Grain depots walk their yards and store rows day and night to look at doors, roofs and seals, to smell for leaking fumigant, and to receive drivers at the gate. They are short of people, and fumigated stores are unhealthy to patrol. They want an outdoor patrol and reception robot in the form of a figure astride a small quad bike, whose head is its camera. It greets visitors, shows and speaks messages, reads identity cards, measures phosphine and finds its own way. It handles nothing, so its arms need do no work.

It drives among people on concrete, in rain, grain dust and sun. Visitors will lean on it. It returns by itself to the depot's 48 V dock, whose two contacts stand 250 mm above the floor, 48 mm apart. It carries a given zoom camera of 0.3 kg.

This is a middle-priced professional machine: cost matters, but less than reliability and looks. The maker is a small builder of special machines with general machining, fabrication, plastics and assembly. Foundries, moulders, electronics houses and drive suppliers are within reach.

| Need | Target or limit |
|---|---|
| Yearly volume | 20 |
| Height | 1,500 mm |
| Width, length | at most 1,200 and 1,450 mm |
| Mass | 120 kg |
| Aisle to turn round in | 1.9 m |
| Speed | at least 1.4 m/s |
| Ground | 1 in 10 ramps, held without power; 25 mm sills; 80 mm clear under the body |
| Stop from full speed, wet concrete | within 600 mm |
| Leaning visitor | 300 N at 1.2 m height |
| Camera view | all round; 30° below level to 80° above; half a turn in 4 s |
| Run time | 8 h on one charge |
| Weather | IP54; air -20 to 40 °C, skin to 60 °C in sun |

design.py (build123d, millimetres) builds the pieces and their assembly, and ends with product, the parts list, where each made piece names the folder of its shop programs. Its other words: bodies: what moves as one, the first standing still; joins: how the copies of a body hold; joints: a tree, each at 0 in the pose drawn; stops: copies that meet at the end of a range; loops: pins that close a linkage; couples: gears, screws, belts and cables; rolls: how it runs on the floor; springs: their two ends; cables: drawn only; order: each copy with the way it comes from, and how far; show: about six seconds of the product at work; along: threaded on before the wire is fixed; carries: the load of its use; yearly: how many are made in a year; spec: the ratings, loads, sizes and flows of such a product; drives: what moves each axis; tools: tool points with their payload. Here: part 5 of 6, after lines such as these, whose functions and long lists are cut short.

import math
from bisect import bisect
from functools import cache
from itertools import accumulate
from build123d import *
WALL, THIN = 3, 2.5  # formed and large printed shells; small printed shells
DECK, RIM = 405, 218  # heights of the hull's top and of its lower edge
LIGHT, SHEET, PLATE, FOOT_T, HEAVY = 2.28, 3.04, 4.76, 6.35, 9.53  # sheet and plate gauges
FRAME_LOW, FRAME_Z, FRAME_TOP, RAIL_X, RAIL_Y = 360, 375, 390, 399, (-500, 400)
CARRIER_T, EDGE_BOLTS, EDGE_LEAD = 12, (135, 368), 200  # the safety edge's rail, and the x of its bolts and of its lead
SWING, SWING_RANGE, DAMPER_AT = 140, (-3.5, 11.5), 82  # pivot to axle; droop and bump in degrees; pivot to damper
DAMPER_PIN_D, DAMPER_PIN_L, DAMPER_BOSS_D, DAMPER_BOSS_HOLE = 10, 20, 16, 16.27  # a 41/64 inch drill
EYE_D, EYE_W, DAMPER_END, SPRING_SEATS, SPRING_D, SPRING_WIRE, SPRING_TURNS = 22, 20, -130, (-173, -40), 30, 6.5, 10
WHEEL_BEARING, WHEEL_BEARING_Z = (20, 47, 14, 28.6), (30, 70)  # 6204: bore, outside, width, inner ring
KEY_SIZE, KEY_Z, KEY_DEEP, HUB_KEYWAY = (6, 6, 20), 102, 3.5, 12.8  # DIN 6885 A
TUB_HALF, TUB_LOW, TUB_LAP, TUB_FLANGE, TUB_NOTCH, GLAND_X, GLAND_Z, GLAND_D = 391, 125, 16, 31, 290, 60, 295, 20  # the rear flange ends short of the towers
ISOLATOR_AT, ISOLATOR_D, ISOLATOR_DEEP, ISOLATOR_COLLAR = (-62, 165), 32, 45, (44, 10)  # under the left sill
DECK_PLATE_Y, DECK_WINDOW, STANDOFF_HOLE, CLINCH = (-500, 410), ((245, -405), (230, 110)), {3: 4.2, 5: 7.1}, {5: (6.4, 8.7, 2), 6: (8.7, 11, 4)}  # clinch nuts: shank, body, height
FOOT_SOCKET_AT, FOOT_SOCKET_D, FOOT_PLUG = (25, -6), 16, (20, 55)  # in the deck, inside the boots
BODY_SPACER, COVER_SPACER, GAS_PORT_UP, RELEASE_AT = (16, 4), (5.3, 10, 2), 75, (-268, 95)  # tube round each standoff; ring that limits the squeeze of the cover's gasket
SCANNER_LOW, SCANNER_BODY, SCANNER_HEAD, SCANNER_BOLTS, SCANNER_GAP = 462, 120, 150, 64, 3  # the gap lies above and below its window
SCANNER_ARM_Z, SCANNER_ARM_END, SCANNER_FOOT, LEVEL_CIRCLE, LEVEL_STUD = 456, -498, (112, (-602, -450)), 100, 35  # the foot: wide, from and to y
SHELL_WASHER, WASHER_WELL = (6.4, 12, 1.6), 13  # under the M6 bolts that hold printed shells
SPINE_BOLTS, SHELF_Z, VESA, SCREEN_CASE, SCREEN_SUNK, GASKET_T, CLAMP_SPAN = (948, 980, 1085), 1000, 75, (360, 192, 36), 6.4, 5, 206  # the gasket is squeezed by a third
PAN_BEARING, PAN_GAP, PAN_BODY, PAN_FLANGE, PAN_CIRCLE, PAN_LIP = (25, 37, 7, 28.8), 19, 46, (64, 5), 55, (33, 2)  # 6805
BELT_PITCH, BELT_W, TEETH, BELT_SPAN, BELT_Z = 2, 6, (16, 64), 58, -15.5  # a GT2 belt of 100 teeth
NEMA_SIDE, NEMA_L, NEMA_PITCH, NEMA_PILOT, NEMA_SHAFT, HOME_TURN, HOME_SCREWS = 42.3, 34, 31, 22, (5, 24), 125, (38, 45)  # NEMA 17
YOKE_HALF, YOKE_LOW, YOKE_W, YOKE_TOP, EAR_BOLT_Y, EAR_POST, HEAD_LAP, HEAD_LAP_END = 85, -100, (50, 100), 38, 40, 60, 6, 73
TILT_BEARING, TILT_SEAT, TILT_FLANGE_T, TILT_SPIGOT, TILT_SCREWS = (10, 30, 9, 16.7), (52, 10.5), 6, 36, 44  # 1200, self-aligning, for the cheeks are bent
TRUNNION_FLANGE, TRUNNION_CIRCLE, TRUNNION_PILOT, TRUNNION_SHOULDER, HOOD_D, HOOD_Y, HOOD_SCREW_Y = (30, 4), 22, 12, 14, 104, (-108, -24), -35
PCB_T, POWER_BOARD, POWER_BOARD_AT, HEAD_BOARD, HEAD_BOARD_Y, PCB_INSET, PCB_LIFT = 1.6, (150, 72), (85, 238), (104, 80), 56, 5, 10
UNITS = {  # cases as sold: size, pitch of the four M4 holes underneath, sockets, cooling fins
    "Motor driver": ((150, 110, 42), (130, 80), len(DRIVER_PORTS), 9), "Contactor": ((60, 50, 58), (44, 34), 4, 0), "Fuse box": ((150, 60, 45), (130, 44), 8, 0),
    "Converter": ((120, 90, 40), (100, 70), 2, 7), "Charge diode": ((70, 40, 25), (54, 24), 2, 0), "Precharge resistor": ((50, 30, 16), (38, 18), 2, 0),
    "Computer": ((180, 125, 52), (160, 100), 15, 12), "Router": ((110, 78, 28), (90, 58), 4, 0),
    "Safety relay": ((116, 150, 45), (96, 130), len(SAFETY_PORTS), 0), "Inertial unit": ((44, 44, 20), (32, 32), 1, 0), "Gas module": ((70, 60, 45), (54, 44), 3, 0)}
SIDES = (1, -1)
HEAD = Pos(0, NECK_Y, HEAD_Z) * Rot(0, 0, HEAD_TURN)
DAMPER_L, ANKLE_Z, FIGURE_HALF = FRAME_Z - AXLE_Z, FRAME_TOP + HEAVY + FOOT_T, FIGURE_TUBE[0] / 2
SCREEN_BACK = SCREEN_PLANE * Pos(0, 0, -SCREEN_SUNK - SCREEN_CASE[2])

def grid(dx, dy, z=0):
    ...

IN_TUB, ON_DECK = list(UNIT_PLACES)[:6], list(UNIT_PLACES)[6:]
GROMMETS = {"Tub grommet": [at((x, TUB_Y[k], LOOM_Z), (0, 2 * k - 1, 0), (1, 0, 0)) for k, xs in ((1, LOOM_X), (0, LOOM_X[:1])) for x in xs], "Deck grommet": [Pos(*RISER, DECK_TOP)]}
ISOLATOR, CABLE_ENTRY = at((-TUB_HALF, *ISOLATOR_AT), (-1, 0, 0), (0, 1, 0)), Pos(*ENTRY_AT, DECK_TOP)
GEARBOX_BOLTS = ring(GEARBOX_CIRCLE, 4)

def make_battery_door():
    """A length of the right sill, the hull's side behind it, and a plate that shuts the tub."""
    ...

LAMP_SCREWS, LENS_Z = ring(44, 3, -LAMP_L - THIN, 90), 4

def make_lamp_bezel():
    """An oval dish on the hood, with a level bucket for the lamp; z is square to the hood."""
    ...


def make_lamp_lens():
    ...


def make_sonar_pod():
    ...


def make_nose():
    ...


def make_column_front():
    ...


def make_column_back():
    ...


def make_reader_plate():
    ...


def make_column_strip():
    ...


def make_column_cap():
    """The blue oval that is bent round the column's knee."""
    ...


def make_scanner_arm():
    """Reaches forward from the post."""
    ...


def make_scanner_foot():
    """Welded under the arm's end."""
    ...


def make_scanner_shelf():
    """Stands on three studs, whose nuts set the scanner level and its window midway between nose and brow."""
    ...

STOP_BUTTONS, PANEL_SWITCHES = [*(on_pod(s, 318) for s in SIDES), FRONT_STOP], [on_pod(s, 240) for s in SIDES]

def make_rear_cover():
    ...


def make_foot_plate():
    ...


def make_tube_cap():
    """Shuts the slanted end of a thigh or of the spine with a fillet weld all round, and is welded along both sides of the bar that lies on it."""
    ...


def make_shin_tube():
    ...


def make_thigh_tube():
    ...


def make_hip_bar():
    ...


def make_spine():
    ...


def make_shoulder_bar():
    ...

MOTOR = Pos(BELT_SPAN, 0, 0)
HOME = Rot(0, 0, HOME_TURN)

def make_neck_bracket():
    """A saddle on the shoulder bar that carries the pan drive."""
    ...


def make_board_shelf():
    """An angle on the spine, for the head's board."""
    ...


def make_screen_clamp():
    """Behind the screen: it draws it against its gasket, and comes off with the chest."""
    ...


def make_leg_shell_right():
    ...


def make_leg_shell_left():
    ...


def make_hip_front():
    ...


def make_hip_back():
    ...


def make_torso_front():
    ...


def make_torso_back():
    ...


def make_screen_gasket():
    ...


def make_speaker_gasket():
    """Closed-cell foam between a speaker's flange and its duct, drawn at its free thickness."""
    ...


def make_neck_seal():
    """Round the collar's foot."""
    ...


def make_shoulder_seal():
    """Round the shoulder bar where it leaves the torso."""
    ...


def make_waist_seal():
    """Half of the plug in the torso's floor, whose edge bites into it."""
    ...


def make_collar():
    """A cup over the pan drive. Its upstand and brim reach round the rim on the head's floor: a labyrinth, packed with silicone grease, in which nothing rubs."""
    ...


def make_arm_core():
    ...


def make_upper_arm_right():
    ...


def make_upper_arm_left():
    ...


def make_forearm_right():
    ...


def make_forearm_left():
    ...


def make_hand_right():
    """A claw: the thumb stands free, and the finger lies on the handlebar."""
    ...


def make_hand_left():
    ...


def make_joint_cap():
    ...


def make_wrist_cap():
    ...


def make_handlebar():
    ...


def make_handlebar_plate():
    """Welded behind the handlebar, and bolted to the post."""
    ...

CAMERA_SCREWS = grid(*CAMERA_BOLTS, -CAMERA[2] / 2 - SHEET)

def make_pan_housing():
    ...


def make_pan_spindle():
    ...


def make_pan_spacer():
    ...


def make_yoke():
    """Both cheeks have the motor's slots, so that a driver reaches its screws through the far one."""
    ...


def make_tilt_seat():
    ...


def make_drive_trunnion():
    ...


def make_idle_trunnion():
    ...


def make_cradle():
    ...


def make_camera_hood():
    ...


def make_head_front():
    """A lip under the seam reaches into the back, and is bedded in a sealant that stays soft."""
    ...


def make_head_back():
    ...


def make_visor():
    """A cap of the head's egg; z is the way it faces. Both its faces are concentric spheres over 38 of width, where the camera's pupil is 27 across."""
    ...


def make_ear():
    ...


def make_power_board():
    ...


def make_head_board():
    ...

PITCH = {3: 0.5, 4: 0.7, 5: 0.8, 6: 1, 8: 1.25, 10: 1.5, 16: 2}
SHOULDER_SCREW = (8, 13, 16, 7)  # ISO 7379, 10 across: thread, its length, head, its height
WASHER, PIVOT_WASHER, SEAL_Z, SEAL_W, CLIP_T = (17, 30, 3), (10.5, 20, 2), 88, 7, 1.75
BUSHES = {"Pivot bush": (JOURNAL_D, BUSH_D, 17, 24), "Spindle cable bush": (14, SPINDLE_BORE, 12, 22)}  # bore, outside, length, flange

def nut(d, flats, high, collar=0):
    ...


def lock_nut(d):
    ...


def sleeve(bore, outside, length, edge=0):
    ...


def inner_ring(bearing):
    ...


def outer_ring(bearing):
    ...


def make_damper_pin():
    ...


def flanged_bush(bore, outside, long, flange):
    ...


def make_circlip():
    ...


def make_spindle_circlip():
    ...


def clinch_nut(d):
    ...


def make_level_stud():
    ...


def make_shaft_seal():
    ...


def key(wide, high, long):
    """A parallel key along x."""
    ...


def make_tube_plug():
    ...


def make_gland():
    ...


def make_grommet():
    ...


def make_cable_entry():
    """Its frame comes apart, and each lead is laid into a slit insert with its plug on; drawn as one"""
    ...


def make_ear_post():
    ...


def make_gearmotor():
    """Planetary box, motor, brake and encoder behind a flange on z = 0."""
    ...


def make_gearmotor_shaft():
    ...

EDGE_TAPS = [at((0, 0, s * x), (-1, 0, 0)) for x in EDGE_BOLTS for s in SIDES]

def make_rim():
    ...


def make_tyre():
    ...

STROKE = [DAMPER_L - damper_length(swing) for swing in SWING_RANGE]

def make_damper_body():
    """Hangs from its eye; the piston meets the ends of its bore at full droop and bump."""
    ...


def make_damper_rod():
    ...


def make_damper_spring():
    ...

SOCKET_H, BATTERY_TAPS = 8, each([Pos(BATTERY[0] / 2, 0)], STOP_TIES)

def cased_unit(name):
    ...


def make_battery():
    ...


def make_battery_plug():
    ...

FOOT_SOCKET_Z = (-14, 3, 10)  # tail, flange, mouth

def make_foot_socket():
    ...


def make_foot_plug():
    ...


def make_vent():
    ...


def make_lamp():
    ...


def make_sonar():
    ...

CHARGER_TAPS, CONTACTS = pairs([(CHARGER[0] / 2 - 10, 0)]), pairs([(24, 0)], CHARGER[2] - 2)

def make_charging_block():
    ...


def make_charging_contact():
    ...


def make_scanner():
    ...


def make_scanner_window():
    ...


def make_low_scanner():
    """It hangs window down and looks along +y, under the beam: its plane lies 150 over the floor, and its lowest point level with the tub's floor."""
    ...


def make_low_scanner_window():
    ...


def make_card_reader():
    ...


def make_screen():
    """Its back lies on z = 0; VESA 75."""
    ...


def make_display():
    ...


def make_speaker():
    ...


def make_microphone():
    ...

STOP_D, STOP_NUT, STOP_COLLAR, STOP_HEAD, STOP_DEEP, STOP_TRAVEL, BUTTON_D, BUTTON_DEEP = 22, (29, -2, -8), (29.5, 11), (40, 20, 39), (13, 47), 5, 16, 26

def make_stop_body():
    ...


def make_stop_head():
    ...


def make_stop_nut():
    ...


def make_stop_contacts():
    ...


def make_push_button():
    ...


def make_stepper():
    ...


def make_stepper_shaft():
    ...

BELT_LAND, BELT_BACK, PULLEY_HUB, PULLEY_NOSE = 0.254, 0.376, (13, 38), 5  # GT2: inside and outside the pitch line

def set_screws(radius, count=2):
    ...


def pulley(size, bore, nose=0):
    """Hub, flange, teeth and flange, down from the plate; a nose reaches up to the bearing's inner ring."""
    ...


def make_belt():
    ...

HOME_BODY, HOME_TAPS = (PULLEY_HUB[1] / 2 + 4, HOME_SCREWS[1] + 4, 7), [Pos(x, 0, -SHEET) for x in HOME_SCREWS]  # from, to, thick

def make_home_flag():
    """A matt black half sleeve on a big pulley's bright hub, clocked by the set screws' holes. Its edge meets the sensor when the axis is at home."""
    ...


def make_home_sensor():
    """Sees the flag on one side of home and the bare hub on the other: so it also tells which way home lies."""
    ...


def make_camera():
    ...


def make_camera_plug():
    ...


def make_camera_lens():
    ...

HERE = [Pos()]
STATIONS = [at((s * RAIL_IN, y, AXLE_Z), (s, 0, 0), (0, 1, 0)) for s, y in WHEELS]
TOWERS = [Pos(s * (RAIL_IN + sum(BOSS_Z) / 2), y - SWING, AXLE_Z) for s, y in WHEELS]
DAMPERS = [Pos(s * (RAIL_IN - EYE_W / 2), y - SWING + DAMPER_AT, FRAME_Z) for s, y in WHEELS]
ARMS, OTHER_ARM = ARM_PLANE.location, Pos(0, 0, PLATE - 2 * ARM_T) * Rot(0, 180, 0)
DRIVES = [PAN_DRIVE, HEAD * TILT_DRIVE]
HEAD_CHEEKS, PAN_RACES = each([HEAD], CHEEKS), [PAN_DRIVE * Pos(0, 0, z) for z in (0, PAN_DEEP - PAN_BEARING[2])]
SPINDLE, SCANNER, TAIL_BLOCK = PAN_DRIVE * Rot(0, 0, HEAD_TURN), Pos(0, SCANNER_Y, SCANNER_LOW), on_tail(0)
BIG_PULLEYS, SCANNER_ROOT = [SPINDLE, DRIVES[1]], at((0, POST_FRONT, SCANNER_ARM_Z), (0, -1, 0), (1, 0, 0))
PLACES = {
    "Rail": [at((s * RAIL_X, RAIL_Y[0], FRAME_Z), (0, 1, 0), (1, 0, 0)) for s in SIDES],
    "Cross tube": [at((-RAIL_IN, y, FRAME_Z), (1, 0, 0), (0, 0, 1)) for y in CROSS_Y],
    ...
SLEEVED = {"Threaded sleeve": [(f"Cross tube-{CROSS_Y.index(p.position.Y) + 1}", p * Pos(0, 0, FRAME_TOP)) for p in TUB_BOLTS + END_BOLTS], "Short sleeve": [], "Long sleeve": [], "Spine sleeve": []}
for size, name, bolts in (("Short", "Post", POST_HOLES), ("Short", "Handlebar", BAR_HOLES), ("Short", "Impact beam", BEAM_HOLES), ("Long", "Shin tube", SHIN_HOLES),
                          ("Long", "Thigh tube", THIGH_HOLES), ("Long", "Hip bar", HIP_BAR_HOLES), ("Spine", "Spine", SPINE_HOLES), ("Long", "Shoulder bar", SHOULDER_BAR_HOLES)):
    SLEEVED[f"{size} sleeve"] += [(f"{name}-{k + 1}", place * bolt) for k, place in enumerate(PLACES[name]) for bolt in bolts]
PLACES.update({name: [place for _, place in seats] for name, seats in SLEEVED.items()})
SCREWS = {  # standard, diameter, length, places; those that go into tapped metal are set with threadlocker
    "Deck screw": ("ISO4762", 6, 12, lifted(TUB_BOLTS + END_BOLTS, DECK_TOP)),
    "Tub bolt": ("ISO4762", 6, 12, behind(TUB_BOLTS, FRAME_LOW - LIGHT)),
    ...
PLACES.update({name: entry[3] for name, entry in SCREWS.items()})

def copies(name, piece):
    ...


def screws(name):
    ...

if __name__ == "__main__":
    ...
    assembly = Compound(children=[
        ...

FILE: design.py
        *copies("Battery door", make_battery_door()),  # Battery door
        *copies("Lamp bezel", make_lamp_bezel()),  # Lamp bezel
        *copies("Lamp lens", make_lamp_lens()),  # Lamp lens
        *copies("Sonar pod", make_sonar_pod()),  # Sonar pod
        *copies("Nose", make_nose()),  # Nose
        *copies("Scanner arm", make_scanner_arm()),  # Scanner arm
        *copies("Scanner arm plate", make_handlebar_plate()),  # Scanner arm plate
        *copies("Scanner foot", make_scanner_foot()),  # Scanner foot
        *copies("Scanner shelf", make_scanner_shelf()),  # Scanner shelf
        *copies("Column front", make_column_front()),  # Column front
        *copies("Column back", make_column_back()),  # Column back
        *copies("Reader plate", make_reader_plate()),  # Reader plate
        *copies("Column strip", make_column_strip()),  # Column strip
        *copies("Column cap", make_column_cap()),  # Column cap
        *copies("Rear cover", make_rear_cover()),  # Rear cover
        *copies("Foot plate", make_foot_plate()),  # Foot plate
        *copies("Shin tube", make_shin_tube()),  # Shin tube
        *copies("Thigh tube", make_thigh_tube()),  # Thigh tube
        *copies("Tube cap", make_tube_cap()),  # Tube cap
        *copies("Hip bar", make_hip_bar()),  # Hip bar
        *copies("Spine", make_spine()),  # Spine
        *copies("Shoulder bar", make_shoulder_bar()),  # Shoulder bar
        *copies("Neck bracket", make_neck_bracket()),  # Neck bracket
        *copies("Board shelf", make_board_shelf()),  # Board shelf
        *copies("Screen clamp", make_screen_clamp()),  # Screen clamp
        *copies("Leg shell right", make_leg_shell_right()),  # Leg shell right
        *copies("Leg shell left", make_leg_shell_left()),  # Leg shell left
        *copies("Hip front", make_hip_front()),  # Hip front
        *copies("Hip back", make_hip_back()),  # Hip back
        *copies("Torso front", make_torso_front()),  # Torso front
        *copies("Torso back", make_torso_back()),  # Torso back
        *copies("Screen gasket", make_screen_gasket()),  # Screen gasket
        *copies("Neck seal", make_neck_seal()),  # Neck seal
        *copies("Shoulder seal", make_shoulder_seal()),  # Shoulder seal
        *copies("Waist seal", make_waist_seal()),  # Waist seal
        *copies("Speaker gasket", make_speaker_gasket()),  # Speaker gasket
        *copies("Collar", make_collar()),  # Collar
        *copies("Handlebar", make_handlebar()),  # Handlebar
        *copies("Handlebar plate", make_handlebar_plate()),  # Handlebar plate
        *copies("Arm core", make_arm_core()),  # Arm core
        *copies("Upper arm right", make_upper_arm_right()),  # Upper arm right
        *copies("Upper arm left", make_upper_arm_left()),  # Upper arm left
        *copies("Forearm right", make_forearm_right()),  # Forearm right
        *copies("Forearm left", make_forearm_left()),  # Forearm left
        *copies("Hand right", make_hand_right()),  # Hand right
        *copies("Hand left", make_hand_left()),  # Hand left
        *copies("Joint cap", make_joint_cap()),  # Joint cap
        *copies("Wrist cap", make_wrist_cap()),  # Wrist cap
        *copies("Pan housing", make_pan_housing()),  # Pan housing
        *copies("Pan spindle", make_pan_spindle()),  # Pan spindle
        *copies("Pan spacer", make_pan_spacer()),  # Pan spacer
        *copies("Yoke", make_yoke()),  # Yoke
        *copies("Tilt seat", make_tilt_seat()),  # Tilt seat
        *copies("Drive trunnion", make_drive_trunnion()),  # Drive trunnion
        *copies("Idle trunnion", make_idle_trunnion()),  # Idle trunnion
        *copies("Cradle", make_cradle()),  # Cradle
        *copies("Home flag", make_home_flag()),  # Home flag
        *copies("Camera hood", make_camera_hood()),  # Camera hood
        *copies("Head front", make_head_front()),  # Head front
        *copies("Head back", make_head_back()),  # Head back
        *copies("Visor", make_visor()),  # Visor
        *copies("Ear", make_ear()),  # Ear
        *copies("Power board", make_power_board()),  # Power board
        *copies("Head board", make_head_board()),  # Head board
        *copies("Tube plug", make_tube_plug()),  # Tube plug
        *copies("Battery", make_battery()),  # Battery
        *copies("Battery plug", make_battery_plug()),  # Battery plug
        *copies("Cable entry", make_cable_entry()),  # Cable entry
        *copies("Foot socket", make_foot_socket()),  # Foot socket
        *copies("Foot plug", make_foot_plug()),  # Foot plug
        *copies("Vent", make_vent()),  # Vent
        *copies("Gland", make_gland()),  # Gland
        *copies("Gearmotor", make_gearmotor()),  # Gearmotor
        *copies("Gearmotor shaft", make_gearmotor_shaft()),  # Gearmotor shaft
        *copies("Circlip", make_circlip()),  # Circlip
        *copies("Spindle circlip", make_spindle_circlip()),  # Spindle circlip
        *copies("Shaft seal", make_shaft_seal()),  # Shaft seal
        *copies("Rim", make_rim()),  # Rim
        *copies("Tyre", make_tyre()),  # Tyre
        *copies("Damper body", make_damper_body()),  # Damper body
        *copies("Damper rod", make_damper_rod()),  # Damper rod
        *copies("Damper spring", make_damper_spring()),  # Damper spring
        *copies("Lamp", make_lamp()),  # Lamp
        *copies("Sonar", make_sonar()),  # Sonar
        *copies("Charging block", make_charging_block()),  # Charging block
        *copies("Charging contact", make_charging_contact()),  # Charging contact
        *copies("Scanner", make_scanner()),  # Scanner
        *copies("Scanner window", make_scanner_window()),  # Scanner window
        *copies("Low scanner", make_low_scanner()),  # Low scanner
        *copies("Low scanner window", make_low_scanner_window()),  # Low scanner window
        *copies("Card reader", make_card_reader()),  # Card reader
        *copies("Screen", make_screen()),  # Screen
        *copies("Display", make_display()),  # Display
        *copies("Speaker", make_speaker()),  # Speaker
        *copies("Microphone", make_microphone()),  # Microphone
        *copies("Stepper", make_stepper()),  # Stepper
        *copies("Stepper shaft", make_stepper_shaft()),  # Stepper shaft
        *copies("Belt", make_belt()),  # Belt
        *copies("Home sensor", make_home_sensor()),  # Home sensor
        *copies("Camera", make_camera()),  # Camera
        *copies("Camera lens", make_camera_lens()),  # Camera lens
        *copies("Camera plug", make_camera_plug()),  # Camera plug
        *copies("Ear post", make_ear_post()),  # Ear post
        *copies("Motor driver", cased_unit("Motor driver")),  # Motor driver
        *copies("Contactor", cased_unit("Contactor")),  # Contactor
        *copies("Fuse box", cased_unit("Fuse box")),  # Fuse box
        *copies("Converter", cased_unit("Converter")),  # Converter
        *copies("Charge diode", cased_unit("Charge diode")),  # Charge diode
        *copies("Precharge resistor", cased_unit("Precharge resistor")),  # Precharge resistor
        *copies("Computer", cased_unit("Computer")),  # Computer
        *copies("Router", cased_unit("Router")),  # Router
        *copies("Safety relay", cased_unit("Safety relay")),  # Safety relay
        *copies("Inertial unit", cased_unit("Inertial unit")),  # Inertial unit
        *copies("Gas module", cased_unit("Gas module")),  # Gas module
        *copies("Stop button body", make_stop_body()),  # Stop button body
        *copies("Stop button head", make_stop_head()),  # Stop button head
        *copies("Stop button contacts", make_stop_contacts()),  # Stop button contacts
        *copies("Stop button nut", make_stop_nut()),  # Stop button nut
        *copies("Power button", make_push_button()),  # Power button
        *copies("Reset button", make_push_button()),  # Reset button
        *copies("Release button", make_push_button()),  # Release button
        *copies("Button nut", nut(BUTTON_D, 19, 2.5)),  # Button nut
        *copies("Gland nut", nut(GLAND_D, 26, 6)),  # Gland nut
        *copies("Vent nut", nut(GLAND_D, 26, 6)),  # Vent nut
        *copies("Foot socket nut", nut(FOOT_SOCKET_D, 19, 3)),  # Foot socket nut
        *copies("Motor pulley", pulley(0, NEMA_SHAFT[0])),  # Motor pulley
        *copies("Pan pulley", pulley(1, PAN_BEARING[0], PAN_BEARING[3] - 0.3)),  # Pan pulley
        *copies("Tilt pulley", pulley(1, TILT_BEARING[0], TRUNNION_SHOULDER)),  # Tilt pulley
        *copies("Pivot bush", flanged_bush(*BUSHES["Pivot bush"])),  # Pivot bush
        *copies("Spindle cable bush", flanged_bush(*BUSHES["Spindle cable bush"])),  # Spindle cable bush
        *copies("Wheel bearing inner", inner_ring(WHEEL_BEARING)),  # Wheel bearing inner
        *copies("Wheel bearing outer", outer_ring(WHEEL_BEARING)),  # Wheel bearing outer
        *copies("Pan bearing inner", inner_ring(PAN_BEARING)),  # Pan bearing inner
        *copies("Pan bearing outer", outer_ring(PAN_BEARING)),  # Pan bearing outer
        *copies("Tilt bearing inner", inner_ring(TILT_BEARING)),  # Tilt bearing inner
        *copies("Tilt bearing outer", outer_ring(TILT_BEARING)),  # Tilt bearing outer
        *copies("Tub grommet", make_grommet()),  # Tub grommet
        *copies("Deck grommet", make_grommet()),  # Deck grommet
        *copies("Isolator nut", nut(ISOLATOR_D, 38, 6)),  # Isolator nut
        *copies("Ear nut", nut(4, 7, 3.2)),  # Ear nut
        *copies("Hub key", key(*KEY_SIZE)),  # Hub key
        *copies("Axle washer", sleeve(*WASHER)),  # Axle washer
        *copies("Axle nut", lock_nut(16)),  # Axle nut
        *copies("Pivot washer", sleeve(*PIVOT_WASHER)),  # Pivot washer
        *copies("Pivot nut", lock_nut(10)),  # Pivot nut
        *copies("Lower damper pin", make_damper_pin()),  # Lower damper pin
        *copies("Upper damper pin", make_damper_pin()),  # Upper damper pin
        *copies("Body standoff", sleeve(5, STANDOFF_HOLE[5], DECK - WALL - FRAME_TOP)),  # Body standoff
        *copies("Board standoff", sleeve(3, STANDOFF_HOLE[3], PCB_LIFT)),  # Board standoff
        *copies("Cover spacer", sleeve(*COVER_SPACER)),  # Cover spacer
        *copies("Stop nut", clinch_nut(6)),  # Stop nut
        *copies("Door nut", clinch_nut(5)),  # Door nut
        *copies("Entry nut", clinch_nut(5)),  # Entry nut
        *copies("Level stud", make_level_stud()),  # Level stud
        *copies("Level nut", nut(6, 10, 5.2)),  # Level nut
        *copies("Level lock nut", lock_nut(6)),  # Level lock nut
        *copies("Strap nut", lock_nut(6)),  # Strap nut
        *copies("Shelf nut", lock_nut(6)),  # Shelf nut
        *copies("Handlebar nut", lock_nut(6)),  # Handlebar nut
        *copies("Column nut", lock_nut(6)),  # Column nut
        *copies("Column washer", sleeve(*SHELL_WASHER)),  # Column washer
        *copies("Spine washer", sleeve(*SHELL_WASHER)),  # Spine washer
        *copies("Arm nut", lock_nut(6)),  # Arm nut
        *screws("Deck screw"),  # Deck screw
        *screws("Tub bolt"),  # Tub bolt
        *screws("Strap bolt"),  # Strap bolt
        *screws("Stop screw"),  # Stop screw
        *screws("Door screw"),  # Door screw
        *screws("Entry screw"),  # Entry screw
        *screws("Edge bolt"),  # Edge bolt
        *screws("Pivot pin"),  # Pivot pin
        *screws("Tub screw"),  # Tub screw
        *screws("Bay screw"),  # Bay screw
        *screws("Board screw"),  # Board screw
        *screws("Gearbox screw"),  # Gearbox screw
        *screws("Wheel bolt"),  # Wheel bolt
        *screws("Hull screw"),  # Hull screw
        *screws("Nose screw"),  # Nose screw
        *screws("Cover screw"),  # Cover screw
        *screws("Fender screw"),  # Fender screw
        *screws("Lamp screw"),  # Lamp screw
        *screws("Charger screw"),  # Charger screw
        *screws("Scanner screw"),  # Scanner screw
        *screws("Low scanner screw"),  # Low scanner screw
        *screws("Shelf bolt"),  # Shelf bolt
        *screws("Handlebar bolt"),  # Handlebar bolt
        *screws("Column bolt"),  # Column bolt
        *screws("Column screw"),  # Column screw
        *screws("Cap screw"),  # Cap screw
        *screws("Face screw"),  # Face screw
        *screws("Reader screw"),  # Reader screw
        *screws("Foot screw"),  # Foot screw
        *screws("Boot screw"),  # Boot screw
        *screws("Leg screw"),  # Leg screw
        *screws("Waist screw"),  # Waist screw
        *screws("Hip screw"),  # Hip screw
        *screws("Torso screw"),  # Torso screw
        *screws("Spine bolt"),  # Spine bolt
        *screws("Board shelf screw"),  # Board shelf screw
        *screws("Screen screw"),  # Screen screw
        *screws("Clamp screw"),  # Clamp screw
        *screws("Speaker screw"),  # Speaker screw
        *screws("Collar screw"),  # Collar screw
        *screws("Shoulder bolt"),  # Shoulder bolt
        *screws("Grip bolt"),  # Grip bolt
        *screws("Arm screw"),  # Arm screw
        *screws("Hand screw"),  # Hand screw
        *screws("Pan housing screw"),  # Pan housing screw
        *screws("Stepper screw"),  # Stepper screw
        *screws("Home screw"),  # Home screw
        *screws("Motor set screw"),  # Motor set screw
        *screws("Pulley set screw"),  # Pulley set screw
        *screws("Yoke screw"),  # Yoke screw
        *screws("Seat screw"),  # Seat screw
        *screws("Trunnion screw"),  # Trunnion screw
        *screws("Camera screw"),  # Camera screw
        *screws("Weight screw"),  # Weight screw
        *screws("Hood screw"),  # Hood screw
        *screws("Ear screw"),  # Ear screw
    ])


# ---------------------------------------------------------------- the product: pieces
def every(*names):
    return [f"{name}-{k + 1}" for name in names for k in range(len(PLACES.get(name, HERE)))]


def share(k, parts, *names):
    """The k-th of so many equal shares of each piece's copies."""
    return [copy for name in names for copy in every(name)[k * len(every(name)) // parts:(k + 1) * len(every(name)) // parts]]


def place_of(copy):
    name, k = copy.rsplit("-", 1)
    return PLACES.get(name, HERE)[int(k) - 1]


def point(place, *local):
    return [round(v, 3) for v in (place * Pos(*local)).position]


def way_of(place, *local):
    return [round(v, 6) + 0 for v in (place * Pos(*(local or (0, 0, 1)))).position - place.position]


def thread(places, d, start, end, male=False, pitch=None):
    return [{"male": male, "d": d, "pitch": pitch or PITCH[d], "from": point(p, 0, 0, start), "to": point(p, 0, 0, end)} for p in places]


def made(material, finish, *names):
    return {name: {"folder": name.lower().replace(" ", "_"), "material": material, "finish": finish} for name in names}


def bought(name, material, finish, grams, threads=None, **more):
    return {"bought": name, "material": material, "finish": finish, "grams": grams, **({"threads": threads} if threads else {}), **more}


WHITE, GREY, BLUE, DARK, BLACK = "#d9d8e2 paint", "#a9a8b4 paint", "#1c34b4 paint", "#2b2b31 paint", "black paint"
FRAME = ("Rail", "Cross tube", "Post", "Impact beam", "Pivot tower", "Front stay", "Tower tie", "Rear stay", "Field shelf", "Foot pad", "Damper boss", "Charging bracket")
SKELETON = ("Foot plate", "Shin tube", "Thigh tube", "Tube cap", "Hip bar", "Spine", "Shoulder bar", "Neck bracket")
FENDERS = [f"{end} fender {side}" for end in ("Front", "Rear") for side in ("right", "left")]
GEARMOTOR = "brushless servo gearmotor 48 V 250 W 3000 rpm, 30:1 planetary gearbox, 1.3 N m spring brake 24 V 7 W with hand release, 1024-line encoder, IP65"
WHEEL, DAMPER = "pneumatic wheel 300 x 85 on steel rim, 4 holes on 70", "coil-over shock absorber 225 long, 21 stroke between bump stops, spring 66 N/mm and 139.5 free, with preload ring"
STEPPER, STOP = "NEMA stepper motor 17, 42 x 34, D shaft 5, 0.26 N m, 1 A", "emergency stop button 22 mm, 40 mm head, twist release, 2 NC"
SCREEN, ZOOM = "touch monitor 13 inch, USB-C 20 V 15 W, with audio codec and amplifier", "network zoom camera block, 20x, PoE 5 W, with latching 8-way lead plug"
MAIN_SWITCH = "battery isolator switch 60 V 100 A, quarter turn, panel thread M32, IP67"
LASER, DOCK = "safety laser scanner 24 V 8 W, with protective fields (OSSD pair) and Ethernet data, IP65", "charging contact block 60 V 30 A, two poles, with brass thread inserts"
LOW_LASER = "compact safety laser scanner 24 V 4 W, 275 degrees, 3 m protective fields with switching inputs and OSSD pair, 70 ms, on its mounting flange, IP65"
EDGE = "pressure-sensitive safety edge 36 x 47, 880 long, EPDM with 8k2 contact strip, on aluminium carrier with M6 slot nuts, IP65"
PACK = "LiFePO4 battery pack 48 V 60 Ah with BMS protection, heater that the charger feeds before a cold charge, thermistor, 80 A fuse, CAN gauge and keyed plug, sealed IP67"
FOOT_CONNECTOR = "keyed round connector IP67, socket for a 16 mm panel hole with nut and screw-locked plug, inserts for supply, data or USB-C"
UNIT_NAMES = {
    "Motor driver": ("dual brushless motor driver 48 V, 2 x 15 A, CAN, with two-channel STO, a 24 V input for its logic and the encoders, encoder outputs, and brake outputs fed only by their own 24 V input, IP65", 650), "Contactor": ("DC contactor 48 V 100 A, coil 24 V, with mirror contact, sealed IP67", 380),
    "Fuse box": ("fuse box 58 V with a 60 A, three 30 A and a 10 A fuse and minus bar, IP67", 380), "Converter": ("DC-DC converter 48 V to 24 V, 240 W, IP67", 520),
    "Charge diode": ("ideal diode module 60 V 30 A, potted IP67", 110), "Precharge resistor": ("aluminium-housed resistor 100 ohm 25 W, potted IP67", 35),
    "Computer": ("fanless industrial computer 24 V 40 W", 1400), "Router": ("wireless router with PoE switch 24 V 12 W", 300),
    "Safety relay": ("programmable two-channel safety controller 24 V with speed and direction monitor for four encoders, inputs for stop buttons, 8k2 edges, three OSSD pairs, release and contactor feedback, "
                     "outputs for STO, field switching, two contactors, brakes and head motors, and unswitched 24 V terminals", 700),
    "Inertial unit": ("inertial measurement unit 5 V, RS232", 50),
    "Gas module": ("phosphine sensor 0 to 20 ppm with sampling pump, 5 V, USB", 160)}
PIECES = {
    **made("mild steel S235", BLACK, *FRAME, *SKELETON, "Pivot boss", *SLEEVED, "Counterweight", "Scanner arm", "Scanner foot"),

    **made("structural steel S355", BLACK, "Swing arm"),
    **made("mild steel S235", GREY, "Handlebar", "Handlebar plate"),
    "Scanner arm plate": {"folder": "handlebar_plate", "material": "mild steel S235", "finish": BLACK},
    **made("steel C45", "blackened steel", "Axle", "Hub"), **made("stainless steel 303", "stainless steel", "Pivot sleeve"),
    **made("aluminium 5052-H32", "aluminium", "Tub", "Battery strap", "Battery stop", "Deck plate", "Scanner shelf", "Board shelf", "Screen clamp"),
    **made("aluminium 5052-H32", "black anodised aluminium", "Yoke", "Cradle"),
    **made("aluminium 6061-T6", "aluminium", "Bearing housing", "Wheel spacer", "Body spacer", "Arm core", "Pan housing", "Pan spindle", "Pan spacer", "Tilt seat", "Drive trunnion", "Idle trunnion"),
    **made("ASA", "#d9d8e2 plastic", "Hull", "Rear cover"),
    **made("PA12", WHITE, *FENDERS, "Battery door", "Sonar pod", "Nose", "Column front", "Column back", "Leg shell right", "Leg shell left", "Hip front", "Hip back", "Torso front", "Torso back",
           "Collar", "Upper arm right", "Upper arm left", "Forearm right", "Forearm left", "Ear"),
    **{name: {**piece, "inside": BLACK} for name, piece in made("PA12", WHITE, "Head front", "Head back").items()},
    **made("PA12", BLUE, "Column cap", "Hand right", "Hand left"), **made("PA12", DARK, "Lamp bezel", "Camera hood"), **made("PA12", BLACK, "Home flag"),
    **made("ABS", "#1c34b4 plastic", "Joint cap", "Wrist cap"), **made("acrylic", "#1c34b4 plastic", "Column strip"), **made("acrylic", "#9a9aa2 plastic", "Reader plate"),
    **made("acrylic", "clear", "Lamp lens"), **made("PC", "dark grey clear", "Visor"),
    **made("foam", "black foam", "Screen gasket", "Speaker gasket", "Strap pad", "Bay seal", "Cover gasket", "Neck seal", "Shoulder seal", "Waist seal"),
    **made("FR4", "green", "Power board", "Head board"),
    "Gearmotor": bought(GEARMOTOR, "steel", BLACK, 3100, thread(GEARBOX_BOLTS, 5, 0, -10)),
    "Gearmotor shaft": bought(GEARMOTOR, "steel", "ground steel", 70),
    "Rim": bought(WHEEL, "steel", "dark grey paint", 1100), "Tyre": bought(WHEEL, "rubber", "black rubber", 1400),
    "Damper body": bought(DAMPER, "steel", BLACK, 210), "Damper rod": bought(DAMPER, "steel", "chrome", 120), "Damper spring": bought(DAMPER, "spring steel", "red paint", 250),
    "Battery": bought(PACK, "steel", "dark grey paint", 25000, thread(BATTERY_TAPS, 6, 0, -12)), "Battery plug": bought(PACK, "PC", "grey plastic", 90),
    "Bumper": bought(EDGE, "rubber", "black rubber", 480), "Bumper rail": bought(EDGE, "aluminium", "black anodised aluminium", 420, thread(EDGE_TAPS, 6, 0, -CARRIER_T)),
    "Cable entry": bought("split cable entry frame 147 x 58 with slit inserts for 33 leads and gasket, IP65", "PA6", "black plastic", 130),
    "Foot socket": bought(FOOT_CONNECTOR, "brass", "nickel", 17, thread(HERE, FOOT_SOCKET_D, 0, FOOT_SOCKET_Z[0], True, 1.5)), "Foot plug": bought(FOOT_CONNECTOR, "PA6", "black plastic", 23),
    "Foot socket nut": bought(FOOT_CONNECTOR, "brass", "nickel", 2.8, thread(HERE, FOOT_SOCKET_D, 0, 3, False, 1.5)),
    "Vent": bought("membrane vent plug M20x1.5 with sealing ring, IP67", "PA6", "black plastic", 14, thread(HERE, GLAND_D, 0, -10, True, 1.5)),
    **{name: bought(sold, "aluminium", "dark grey paint", grams, thread(grid(*UNITS[name][1]), 4, 0, 8)) for name, (sold, grams) in UNIT_NAMES.items()},
    "Lamp": bought("sealed LED lamp 24 V 5 W, 500 lm", "aluminium", "chrome", 170, thread(LAMP_SCREWS, 4, THIN, THIN + 8)),
    "Sonar": bought("ultrasonic sensor 5 V, sealed", "ABS", "black plastic", 12),
    "Charging block": bought(DOCK, "acetal", "black plastic", 85, thread(CHARGER_TAPS, 5, 0, 11)), "Charging contact": bought(DOCK, "brass", "brass", 25),
    "Scanner": bought(LASER, "aluminium", "dark grey paint", 1000, thread(grid(SCANNER_BOLTS, SCANNER_BOLTS), 5, 0, 10)), "Scanner window": bought(LASER, "PC", "black plastic", 150),
    "Low scanner": bought(LOW_LASER, "aluminium", "dark grey paint", 600), "Low scanner window": bought(LOW_LASER, "PC", "black plastic", 90),
    "Card reader": bought("contactless identity card reader 5 V, USB, potted IP65", "ABS", "black plastic", 90),
    "Screen": bought(SCREEN, "aluminium", BLACK, 1500, thread(grid(VESA, VESA), 4, 0, 8)), "Display": bought(SCREEN, "glass", "#4a4e52 plastic", 210),
    "Speaker": bought("weatherproof loudspeaker, square flange 52, 8 ohm 5 W, plastic cone, IP65 from the front", "steel", BLACK, 105),
    "Microphone": bought("electret microphone 9.7 x 4.5", "aluminium", BLACK, 1),
    "Stop button body": bought(STOP, "PA6", "black plastic", 14, thread(HERE, STOP_D, 0, -STOP_DEEP[0], True, 1.5)), "Stop button head": bought(STOP, "PA6", "red plastic", 14),
    "Stop button nut": bought(STOP, "PA6", "grey plastic", 4, thread(HERE, STOP_D, *STOP_NUT[1:], False, 1.5)), "Stop button contacts": bought(STOP, "PA6", "grey plastic", 28),
    **{name: bought(f"sealed {action} button switch M16, 24 V 3 A, with socket", "stainless steel 304", "stainless steel", 16, thread(HERE, BUTTON_D, 0, -15, True, 1))
       for name, action in (("Power button", "latching"), ("Reset button", "momentary"), ("Release button", "two-pole momentary"))},
    "Isolator body": bought(MAIN_SWITCH, "PA6", "black plastic", 110, thread(HERE, ISOLATOR_D, 0, -15, True, 1.5)), "Isolator knob": bought(MAIN_SWITCH, "PA6", "red plastic", 12),
    "Isolator nut": bought(MAIN_SWITCH, "PA6", "black plastic", 4, thread(HERE, ISOLATOR_D, 0, 6, False, 1.5)),
    "Gas port": bought("bulkhead air filter M16x1 with barb for 4 mm hose", "stainless steel 304", "stainless steel", 22, thread(HERE, BUTTON_D, 0, -12, True, 1)),
    "Slip ring": bought("capsule slip ring 15.5 x 38, 18 ways, 2 A, for 100 Mbit Ethernet", "ABS", "black plastic", 25),
    "Button nut": bought("thin panel nut M16x1, hexagon 19, 2.5 thick, brass", "brass", "nickel", 2.4, thread(HERE, BUTTON_D, 0, 2.5, False, 1)),
    "Stepper": bought(STEPPER, "steel", BLACK, 216, thread(grid(NEMA_PITCH, NEMA_PITCH), 3, 0, -4.5)), "Stepper shaft": bought(STEPPER, "steel", "ground steel", 6),
    **{name: bought(f"GT2 pulley with set-screw hub, {TEETH[size]} teeth, bored {bore}", "aluminium 6061", "aluminium", grams, thread(set_screws(0, size + 1), 3, bore / 2, PULLEY_HUB[size] / 2))
       for name, size, bore, grams in (("Motor pulley", 0, NEMA_SHAFT[0], 4), ("Pan pulley", 1, PAN_BEARING[0], 32), ("Tilt pulley", 1, TILT_BEARING[0], 48))},
    "Belt": bought("timing belt round-tooth 2 mm, 6 wide, endless, 200 long, 100 teeth", "rubber", "black rubber", 1.5, flexible=True),
    "Home sensor": bought("reflective optical sensor 5 V", "PC", "black plastic", 3, thread(HOME_TAPS, 3, 0, -6)),
    "Camera": bought(ZOOM, "aluminium", BLACK, 280, thread(CAMERA_SCREWS, 3, SHEET, SHEET + 6)), "Camera lens": bought(ZOOM, "glass", "#14161c plastic", 20),
    "Camera plug": bought(ZOOM, "PA6", "white plastic", 1),
    "Ear post": bought("male-female hexagon standoff M4 x 60 + 8, 7 across flats, brass", "brass", "nickel", 20, thread(HERE, 4, 0, -8, True) + thread(HERE, 4, EAR_POST, EAR_POST - 10)),
    "Tube plug": bought("ribbed end plug for box tube 50 x 30 x 2", "polyethylene", "black plastic", 9.5),  # its ribs, 0.5 over the bore, are drawn as a plain shank
    "Gland": bought("cable gland M20x1.5 for 7 to 13 mm cable, IP68", "PA6", "grey plastic", 10, thread(HERE, GLAND_D, 0, -8, True, 1.5)),
    **{name: bought("gland lock nut M20x1.5", "PA6", "grey plastic", 2, thread(HERE, GLAND_D, 0, 6, False, 1.5)) for name in ("Gland nut", "Vent nut")},
    **{name: bought("rubber grommet for a 40 mm hole, 40 x 32, 2 mm panel", "rubber", "black rubber", 8, flexible=True) for name in GROMMETS},
    **{name: bought("flanged plain bush {} x {} x {}, flange {}, plastic".format(*size), "acetal", "grey plastic", grams) for (name, size), grams in zip(BUSHES.items(), (1.7, 1.1))},
    "Cover spacer": bought("spacer ring 5.3 x 10 x 2, nylon", "PA6", "white plastic", 0.13),
    "Spindle circlip": bought("shaft circlip DIN 471 25 x 1.2, groove 23.9 x 1.3", "spring steel", "blackened steel", 1.9, flexible=True),
    "Circlip": bought("bore circlip DIN 472 47 x 1.75, groove 49.5 x 1.85", "spring steel", "blackened steel", 6.5, flexible=True),
    "Shaft seal": bought("rotary shaft seal 30 x 47 x 7, type A, nbr", "rubber", "black rubber", 15.8),
    "Hub key": bought("parallel key DIN6885 A 6 x 6 x 20, steel C45", "steel C45", "steel", 5.3),
    **{f"{end} damper pin": bought(f"shoulder screw {DAMPER_PIN_D} x {DAMPER_PIN_L}, M8, ISO 7379, 12.9", "alloy steel 12.9", "blackened steel", 27, thread(HERE, 8, 0, -SHOULDER_SCREW[1], True))
       for end in ("Lower", "Upper")},
    **{f"{axis} bearing {race}": {"bought": f"BEARING {size}"} for axis, size in (("Wheel", 6204), ("Pan", 6805)) for race in ("inner", "outer")},
    **{f"Tilt bearing {race}": bought("self-aligning ball bearing 1200, 10 x 30 x 9", "bearing steel 100Cr6", "ground steel", grams) for race, grams in (("inner", 9), ("outer", 25))},
    "Stop nut": {"bought": "CLINCH M6"}, "Door nut": {"bought": "CLINCH M5"}, "Entry nut": {"bought": "CLINCH M5"}, "Level stud": {"bought": f"STUD M6x{LEVEL_STUD}"},
    "Level nut": {"bought": "ISO4032 M6"}, "Pivot washer": {"bought": "ISO7089 M10"}, "Column washer": {"bought": "ISO7089 M6"}, "Spine washer": {"bought": "ISO7089 M6"},
    "Body standoff": {"bought": "STANDOFF M5x12"}, "Board standoff": {"bought": "STANDOFF M3x10"}, "Axle washer": {"bought": "ISO7089 M16"}, "Ear nut": {"bought": "ISO4032 M4"},
    **{f"{use} nut": {"bought": f"ISO7040 M{d}"} for use, d in {"Axle": 16, "Pivot": 10, **dict.fromkeys(("Strap", "Shelf", "Level lock", "Handlebar", "Column", "Arm"), 6)}.items()},
    **{name: {"bought": f"{kind} {'M' * (kind != 'TAPPING')}{d}x{length}"} for name, (kind, d, length, _) in SCREWS.items()}}


# ---------------------------------------------------------------- joins and joints
def joined(how, firsts, seconds):
    """Each of the firsts to its share of the seconds."""
    firsts, seconds = (every(side) if isinstance(side, str) else side for side in (firsts, seconds))
    return [[copy, seconds[k * len(seconds) // len(firsts)], how] for k, copy in enumerate(firsts)]


SLEEVES = {copy: tube for name, seats in SLEEVED.items() for copy, (tube, _) in zip(every(name), seats)}
JOINS = [
    *[[copy, tube, "weld"] for copy, tube in SLEEVES.items()],
    *[join for rail in every("Rail") for join in joined("weld", "Cross tube", [rail])], ["Post-1", "Cross tube-2", "weld"], *joined("weld", "Foot pad", ["Cross tube-3"]),
    *joined("weld", "Pivot tower", ["Cross tube-1", "Cross tube-4"]), *joined("weld", "Pivot tower", every("Rail") * 2),
    *joined("weld", "Front stay", every("Pivot tower")[:2]), *joined("weld", "Front stay", ["Impact beam-1"]), *joined("weld", every("Pivot tower")[2:], "Tower tie"),
    *joined("weld", "Rear stay", "Rail"), *joined("weld", "Rear stay", ["Impact beam-2"]), *joined("weld", "Field shelf", "Impact beam"), *joined("weld", "Pivot boss", "Swing arm"),
    *joined("weld", "Damper boss", every("Rail") * 2), *joined("weld", "Charging bracket", ["Impact beam-2"]), *joined("weld", every("Scanner arm plate", "Scanner foot"), "Scanner arm"),
    *joined("weld", "Shin tube", "Foot plate"), *joined("weld", "Thigh tube", "Shin tube"), *joined("weld", "Spine", "Hip bar"),
    *joined("weld", "Tube cap", every("Thigh tube", "Spine")), *joined("weld", "Tube cap", every("Hip bar", "Hip bar", "Shoulder bar")), *joined("weld", "Neck bracket", "Shoulder bar"), *joined("weld", "Handlebar plate", "Handlebar"),
    *joined("press", "Tube plug", "Impact beam"), *joined("press", "Body standoff", "Deck plate"), *joined("press", "Board standoff", ["Deck plate-1", "Board shelf-1"]),  # the standoffs are clinched
    *joined("press", every("Stop nut", "Door nut"), "Tub"), *joined("press", "Entry nut", "Deck plate"), *joined("press", "Level stud", "Scanner shelf"),  # and so are these
    *joined("press", "Pivot bush", "Pivot boss"), *joined("press", "Shaft seal", "Bearing housing"), *joined("press", "Wheel bearing outer", "Bearing housing"),
    *joined("press", "Pan bearing outer", "Pan housing"), *joined("press", "Tilt bearing outer", "Tilt seat"),
    *joined("press", "Spindle cable bush", "Pan spindle"),  # bushes and seals are sold oversize, and drawn as fitted
    *joined("snap", "Tub grommet", "Tub"), *joined("snap", "Deck grommet", "Deck plate"), *joined("snap", "Circlip", "Bearing housing"), *joined("snap", "Spindle circlip", "Pan spindle"),
    *joined("glue", every("Lamp bezel", "Cover gasket"), "Hull"), *joined("glue", "Lamp lens", "Lamp bezel"), *joined("glue", "Sonar pod", "Hull"),
    *joined("glue", "Sonar", [*every("Sonar pod"), "Hull-1", "Hull-1", "Nose-1"]), *joined("glue", every("Reader plate", "Column strip"), "Column front"),
    *joined("glue", every("Screen gasket", "Speaker gasket", "Microphone"), "Torso front"), *joined("glue", "Visor", "Head front"),
    *joined("glue", "Bay seal", "Deck plate"), *joined("glue", "Strap pad", "Battery strap"), *joined("glue", "Slip ring", "Pan spindle"),
    *joined("glue", "Neck seal", "Collar"), *joined("glue", "Shoulder seal", "Shoulder bar"), *joined("glue", "Waist seal", "Spine"),
    *joined("glue", "Home flag", every("Pan pulley", "Tilt pulley")),
    *joined("glue", "Camera lens", "Camera"), *joined("glue", "Charging contact", "Charging block"),  # these two come fitted by their makers
    *joined("glue", "Joint cap", every("Upper arm right", "Upper arm left")), *joined("glue", "Wrist cap", every("Forearm right", "Forearm left"))]
CORNERS, AXES = ("front right", "front left", "rear right", "rear left"), ("pan", "tilt")
TILT_RANGE = (-35, 90)  # the pan is endless
BODIES, JOINTS, STOPS, LOOPS, SPRINGS = {"base": ["Rail-1"]}, [], [], [], []


def joint(name, on, copies, place, axis, span=None, kind="hinge", **more):
    """A body of these copies, and the joint of the same name that carries it."""
    BODIES[name] = copies
    JOINTS.append({"name": name, "type": kind, "on": on, "moves": name, "at": point(place, 0, 0, 0), "axis": axis, **({"range": list(span)} if span else {}), **more})


for k, corner in enumerate(CORNERS):
    arm, wheel, damper, rod = (f"{corner} {part}" for part in ("arm", "wheel", "damper", "rod"))
    joint(arm, "base", share(k, 4, "Swing arm", "Pivot boss", "Pivot bush", "Bearing housing", "Wheel bearing outer", "Circlip", "Shaft seal", "Gearmotor", "Gearbox screw", "Lower damper pin"), TOWERS[k], [1, 0, 0], SWING_RANGE)
    joint(wheel, arm, share(k, 4, "Axle", "Gearmotor shaft", "Wheel bearing inner", "Wheel spacer", "Hub key", "Hub", "Axle washer", "Axle nut", "Rim", "Tyre", "Wheel bolt"), STATIONS[k], [1, 0, 0])
    joint(damper, "base", share(k, 4, "Damper body", "Damper spring"), DAMPERS[k], [1, 0, 0], (-1, 1))
    joint(rod, damper, share(k, 4, "Damper rod"), DAMPERS[k], [0, 0, 1], [round(end, 3) for end in STROKE], "slide")
    LOOPS.append({"between": [rod, arm], "at": point(DAMPERS[k], 0, 0, -DAMPER_L), "axis": [1, 0, 0]})
    STOPS += [{"joint": arm, "at": end, "between": share(k, 4, "Damper rod", "Damper body")} for end in SWING_RANGE]
    SPRINGS.append({"copy": f"Damper spring-{k + 1}", "from": [damper, point(DAMPERS[k], 0, 0, SPRING_SEATS[1])], "to": [rod, point(DAMPERS[k], 0, 0, SPRING_SEATS[0])]})  # the rings are set to 7 of preload in front and 6 behind
joint("pan", "base", [*every("Pan spindle", "Spindle cable bush", "Spindle circlip", "Slip ring", "Pan spacer", "Pan bearing inner", "Pan pulley", "Yoke", "Yoke screw", "Tilt seat", "Tilt bearing outer", "Seat screw", "Ear post", "Ear nut", "Head front", "Head back", "Visor", "Ear", "Ear screw"),
                      *share(0, 2, "Pulley set screw", "Home flag"), *share(1, 2, "Stepper", "Stepper screw", "Belt", "Home sensor", "Home screw")], HEAD, [0, 0, 1])
joint("tilt", "pan", [*every("Cradle", "Camera", "Camera lens", "Camera plug", "Camera screw", "Counterweight", "Weight screw", "Camera hood", "Hood screw", "Drive trunnion", "Idle trunnion", "Trunnion screw", "Tilt bearing inner", "Tilt pulley"),
                      *share(1, 2, "Pulley set screw", "Home flag")], HEAD, way_of(HEAD, -1, 0, 0), TILT_RANGE)
for k, carrier in enumerate(("base", "pan")):
    joint(f"{AXES[k]} rotor", carrier, share(k, 2, "Stepper shaft", "Motor pulley", "Motor set screw"), DRIVES[k] * MOTOR, way_of(DRIVES[k], 0, 0, SIDES[k]))
for k, button in enumerate(STOP_BUTTONS):
    joint(f"stop button {k + 1}", "base", share(k, 3, "Stop button head"), button, way_of(button, 0, 0, -1), (0, STOP_TRAVEL), "slide", holds_by=share(k, 3, "Stop button head", "Stop button body"))

joint("isolator", "base", every("Isolator knob"), ISOLATOR, [1, 0, 0], (0, 90), holds_by=every("Isolator knob", "Isolator body"))


# ---------------------------------------------------------------- order of assembly
X, Y, Z = ([[s * (k == j) for j in range(3)] for s in SIDES] for k in range(3))  # each: from the plus side, from the minus side


def put(copies, way=None, travel=60):
    return [{"put": every(copies) if isinstance(copies, str) and copies[0] != "@" else [copies] if isinstance(copies, str) else copies, **({"from": way, "travel": travel} if way else {})}]


def along(copies, *moves):
    return [{**put(copies)[0], "path": [list(move) for move in moves]}]


def fit(*lots, travel=70, sign=1):
    """Each copy goes in along its own axis; those that share a way share a step."""
    steps = []
    for lot in lots:
        ways = {}
        for copy in every(lot) if isinstance(lot, str) else lot:
            ways.setdefault(tuple(way_of(place_of(copy), 0, 0, sign)), []).append(copy)
        steps += [step for way, together in ways.items() for step in put(together, list(way), travel)]
    return steps


def sleeves(*tubes):
    return fit([copy for copy, tube in SLEEVES.items() if tube in every(*tubes)], travel=45)


def group(name, *steps):
    return [{"group": name, "steps": [step for some in steps for step in some]}]


def bearing(name, k):
    return [f"{name} bearing {race}-{k + 1}" for race in ("outer", "inner")]


def wheel_unit(k):
    mine = lambda *names: share(k, 4, *names)
    out, inward, unit, arm, damper = way_of(STATIONS[k]), way_of(STATIONS[k], 0, 0, -1), *(f"{CORNERS[k]} {part}" for part in ("unit", "swing arm", "shock"))
    return [
        *group(arm, put(mine("Swing arm")), put(mine("Pivot boss"), inward, 30), fit(mine("Pivot bush")), put(mine("Pivot sleeve"), inward, 110)),
        *group(unit, put(mine("Bearing housing")), put(bearing("Wheel", 2 * k), out, 80), put(mine("Axle"), inward, 170), put(mine("Wheel spacer"), out, 110), put(bearing("Wheel", 2 * k + 1), out, 90),
               fit(mine("Circlip")), along(mine("Hub key"), (0, 4, 0), [70 * v for v in out]), fit(mine("Shaft seal")), put("@" + arm, out, 160), put(mine("Gearmotor", "Gearmotor shaft"), inward),
               fit(mine("Gearbox screw"), travel=160), fit(mine("Hub"), mine("Axle washer"), mine("Axle nut"))),
        *put("@" + unit, Z[1], 150), *fit(every("Pivot washer")[k::4], travel=10), *fit(mine("Pivot pin"), travel=130), *fit(mine("Pivot nut")),
        *along(mine("Damper body", "Damper rod", "Damper spring"), [20 * v for v in inward], (0, 0, -300)),
        *along(mine("Upper damper pin"), [50 * v for v in inward], (0, 0, -100)), *fit(mine("Lower damper pin")), *put(mine("Rim", "Tyre"), out, 100), *fit(mine("Wheel bolt"))]


def belt_drive(k, sensor_way):
    mine = lambda *names: share(k, 2, *names)
    return [
        *put(mine("Home sensor"), sensor_way), *fit(mine("Home screw"), travel=40),
        *group(f"{AXES[k]} motor", put(mine("Stepper", "Stepper shaft")), fit(mine("Motor pulley"), sign=-1), fit(mine("Motor set screw"))),
        *put(f"@{AXES[k]} motor", way_of(DRIVES[k])), *fit(mine("Stepper screw"), travel=20),
        {"put": mine("Belt"), "in_place": "wound"}]  # the belt is endless: it is hung round the big pulley first, and slipped over the motor's here


def arm_steps(k, side):
    mine, up, down = lambda *names: share(k, 2, *names), way_of(ARMS), way_of(ARMS, 0, 0, -1)
    return [
        *put(mine("Arm core"), down), *fit(mine("Shoulder bolt"), mine("Grip bolt"), mine("Arm nut")), *put(f"Upper arm {side}", up, 120),
        *group(f"{side} forearm", put(f"Forearm {side}"), put(f"Hand {side}", up), fit(mine("Hand screw"))), *put(f"@{side} forearm", up, 120),
        *fit(mine("Arm screw"), mine("Joint cap"), mine("Wrist cap"))]


FORWARD, BACKWARD = way_of(HEAD, 0, -1, 0), way_of(HEAD, 0, 1, 0)
ORDER = [
    *put(["Rail-1"]), *put("Cross tube", X[1]), *put(["Rail-2"], X[1]), *put(every("Post", "Foot pad"), Z[0]), *sleeves("Cross tube", "Post"), *put("Pivot tower", Z[1]), *put("Front stay", Y[1]), *put("Tower tie", Y[0]), *put("Rear stay", Z[1]),
    *put(["Impact beam-1"], Y[1]), *put(["Impact beam-2"], Y[0]), *sleeves("Impact beam"), *fit("Damper boss", travel=40), *put("Charging bracket", Z[0]), *put("Field shelf", Z[1]), *fit("Tube plug"),
    *put(share(0, 2, "Bumper", "Bumper rail"), Y[1]), *put(share(1, 2, "Bumper", "Bumper rail"), Y[0]), *fit("Edge bolt", travel=50),
    *group("strap", put("Battery strap"), put("Strap pad", Z[1], 160)),
    *group("tub", put("Tub"), fit("Stop nut", "Door nut", "Tub grommet", "Gland", "Gland nut", travel=30), fit(every("Isolator body", "Isolator knob"), "Isolator nut"), put(every(*IN_TUB), Z[0], 260),
           put("@strap", Z[0], 260), put(["Battery stop-2"], Z[0], 260), fit("Tub screw", "Strap bolt"), fit("Strap nut", travel=260)),
    *group("deck", put("Deck plate"), fit("Body standoff", share(0, 2, "Board standoff"), sign=-1), fit("Entry nut", "Deck grommet", "Foot socket", "Foot socket nut", "Cable entry", "Entry screw", "Bay seal"),
           put(every(*ON_DECK, "Power board"), Z[0]), fit("Bay screw", share(0, 2, "Board screw"))),
    *put("@tub", Z[1], 400), *fit("Tub bolt", travel=260), *[step for k in range(4) for step in wheel_unit(k)],
    *put("@deck", Z[0], 520), *fit("Deck screw", "Body spacer"),
    *[step for k in range(2) for step in group(f"lamp {k + 1}", put(share(k, 2, "Lamp bezel")), fit(share(k, 2, "Lamp"), share(k, 2, "Lamp screw"), share(k, 2, "Lamp lens")))],
    *group("hull", put("Hull"), put(every(*FENDERS[::2]), X[0], 130), put(every(*FENDERS[1::2]), X[1], 130), fit("Fender screw"), put("@lamp 1", Y[1], 120), put("@lamp 2", Y[1], 120),
           put("Sonar pod", Z[0]), fit(every("Sonar")[:4], "Cover gasket")),
    *put("@hull", Z[0], 720), *fit(every("Hull screw")[:4], "Foot plug"), *put(every("Charging block", "Charging contact"), Y[0]), *along("Charger screw", way_of(TAIL_BLOCK, 0, 0, -160), (0, 0, -200)),
    *fit(every("Low scanner", "Low scanner window"), "Low scanner screw", travel=100),
    *group("pan bearings", put("Pan housing"), put(bearing("Pan", 1), Z[1]), put("Pan spacer", Z[1]), put(bearing("Pan", 0), Z[1])),
    *group("spindle", put("Pan spindle"), fit("Spindle cable bush"), fit("Slip ring", sign=-1)),
    *[step for k, axis in enumerate(AXES) for step in group(f"{axis} wheel", put(f"{axis.title()} pulley"), put(share(k, 2, "Home flag"), way_of(BIG_PULLEYS[k] * HOME, 0, -1, 0), 30))],
    *group("collar", put("Collar"), fit("Neck seal", sign=-1)),
    *group("shelf", put("Board shelf"), fit(share(1, 2, "Board standoff"), sign=-1), fit("Head board", share(1, 2, "Board screw"))),
    *group("screen", put(every("Screen", "Display")), fit("Screen clamp", sign=-1), fit("Screen screw")),
    *group("chest", put("Torso front"), fit("Screen gasket", "Microphone", "Speaker gasket", "Speaker", sign=-1), fit("Speaker screw"), along("@screen", way_of(SCREEN_BACK, 0, 0, -45), (0, 160, 0)), fit("Clamp screw", travel=200)),
    *group("camera", put("Cradle"), put(every("Camera", "Camera lens", "Counterweight"), Z[0]), fit("Camera screw", "Weight screw", "Drive trunnion", "Idle trunnion", "Trunnion screw"),
           put("Camera hood", FORWARD, 100), fit("Hood screw"), put("@tilt wheel", way_of(HEAD_CHEEKS[0])), fit(share(1, 2, "Pulley set screw"))),
    *[step for k in range(2) for step in group(f"tilt seat {k + 1}", put(share(k, 2, "Tilt seat")), put(bearing("Tilt", k), way_of(HEAD_CHEEKS[k], 0, 0, -1), 20))],
    *group("face", put("Head front"), fit("Visor")),
    *group("shoulders", put("Shoulder bar"), sleeves("Shoulder bar"), put("Neck bracket", X[0], 450)),
    *[step for k in range(2) for step in group(f"leg {k + 1}", put(share(k, 2, "Foot plate")), put(share(k, 2, "Shin tube"), Z[0]), put(share(k, 2, "Thigh tube"), Z[0]), put([f"Tube cap-{k + 1}"], Z[0]),
                                               fit([copy for copy, tube in SLEEVES.items() if tube in share(k, 2, "Shin tube", "Thigh tube")]))],
    *group("figure", put("Hip bar"), put("@leg 1", Z[1]), put("@leg 2", Z[1]), put("Spine", Z[0]), put(["Tube cap-3"], Z[0]), sleeves("Hip bar", "Spine"), put("@shoulders", Z[0]),
           fit("Shoulder seal", travel=120), put(["Waist seal-1"], Y[1]), put(["Waist seal-2"], Y[0]),
           put("@pan bearings", Z[0]), fit("Pan housing screw"), along("@pan wheel", (0, 0, -PULLEY_NOSE - 0.5), (0, -120, 0)), put("@spindle", Z[0], 110),
           along("Spindle circlip", (0, 0, -13), (0, -120, 0)), fit(share(0, 2, "Pulley set screw"), travel=20), belt_drive(0, Y[0]), put("@shelf", Y[1], 150), fit("Board shelf screw", travel=30),
           put("@collar", Z[0], 150), fit("Collar screw", "Yoke", "Yoke screw", travel=150), put("@camera", Z[0], 110), put("@tilt seat 1", way_of(HEAD_CHEEKS[0])), put("@tilt seat 2", way_of(HEAD_CHEEKS[1])),
           fit("Seat screw", "Camera plug"), belt_drive(1, BACKWARD), fit("Ear post"), fit("Ear nut", travel=15), put("@face", FORWARD, 200), put("Head back", BACKWARD, 150), fit("Ear", "Ear screw"),
           put("Torso back", Y[0], 140), fit("Spine washer", "Spine bolt", travel=110), put("@chest", Y[1], 220), fit("Torso screw", travel=120)),
    *put("@figure", Z[0], 600), *fit("Foot screw", travel=30),
    *along(["Leg shell left-1"], (-70, 0, 0), (0, -800, 0)), *along(["Leg shell right-2"], (70, 0, 0), (0, -800, 0)), *put(["Leg shell right-1"], X[0], 350), *put(["Leg shell left-2"], X[1], 350),
    *fit(share(0, 2, "Boot screw", "Leg screw"), travel=350), *along(share(1, 2, "Boot screw", "Leg screw"), (100, 0, 0), (0, -800, 0)), *fit(every("Hull screw")[4:]),
    *group("scanner arm", put("Scanner arm"), put("Scanner arm plate", Y[0]), put("Scanner foot", Z[1])), *put("@scanner arm", Y[1], 400), *fit("Shelf bolt", "Shelf nut"),
    *group("scanner", put("Scanner shelf"), put("Level stud", Z[0]), put(every("Scanner", "Scanner window"), Z[0]), fit("Scanner screw"), put("Level nut", Z[1], 30)),
    *put("@scanner", Z[0]), *along("Level lock nut", (0, 0, -12), (0, -200, 0)),
    *group("nose", put("Nose"), fit(every("Sonar")[4:])), *put("@nose", Y[1], 360), *fit("Nose screw", travel=180),
    *group("handlebar", put("Handlebar"), sleeves("Handlebar"), put("Handlebar plate", Y[0])), *put("@handlebar", Y[1], 140), *fit("Handlebar bolt", "Handlebar nut"),
    *along("Column back", (0, 55, 0), (0, 0, 1100)), *fit("Column washer", "Column bolt", "Column nut", travel=130),
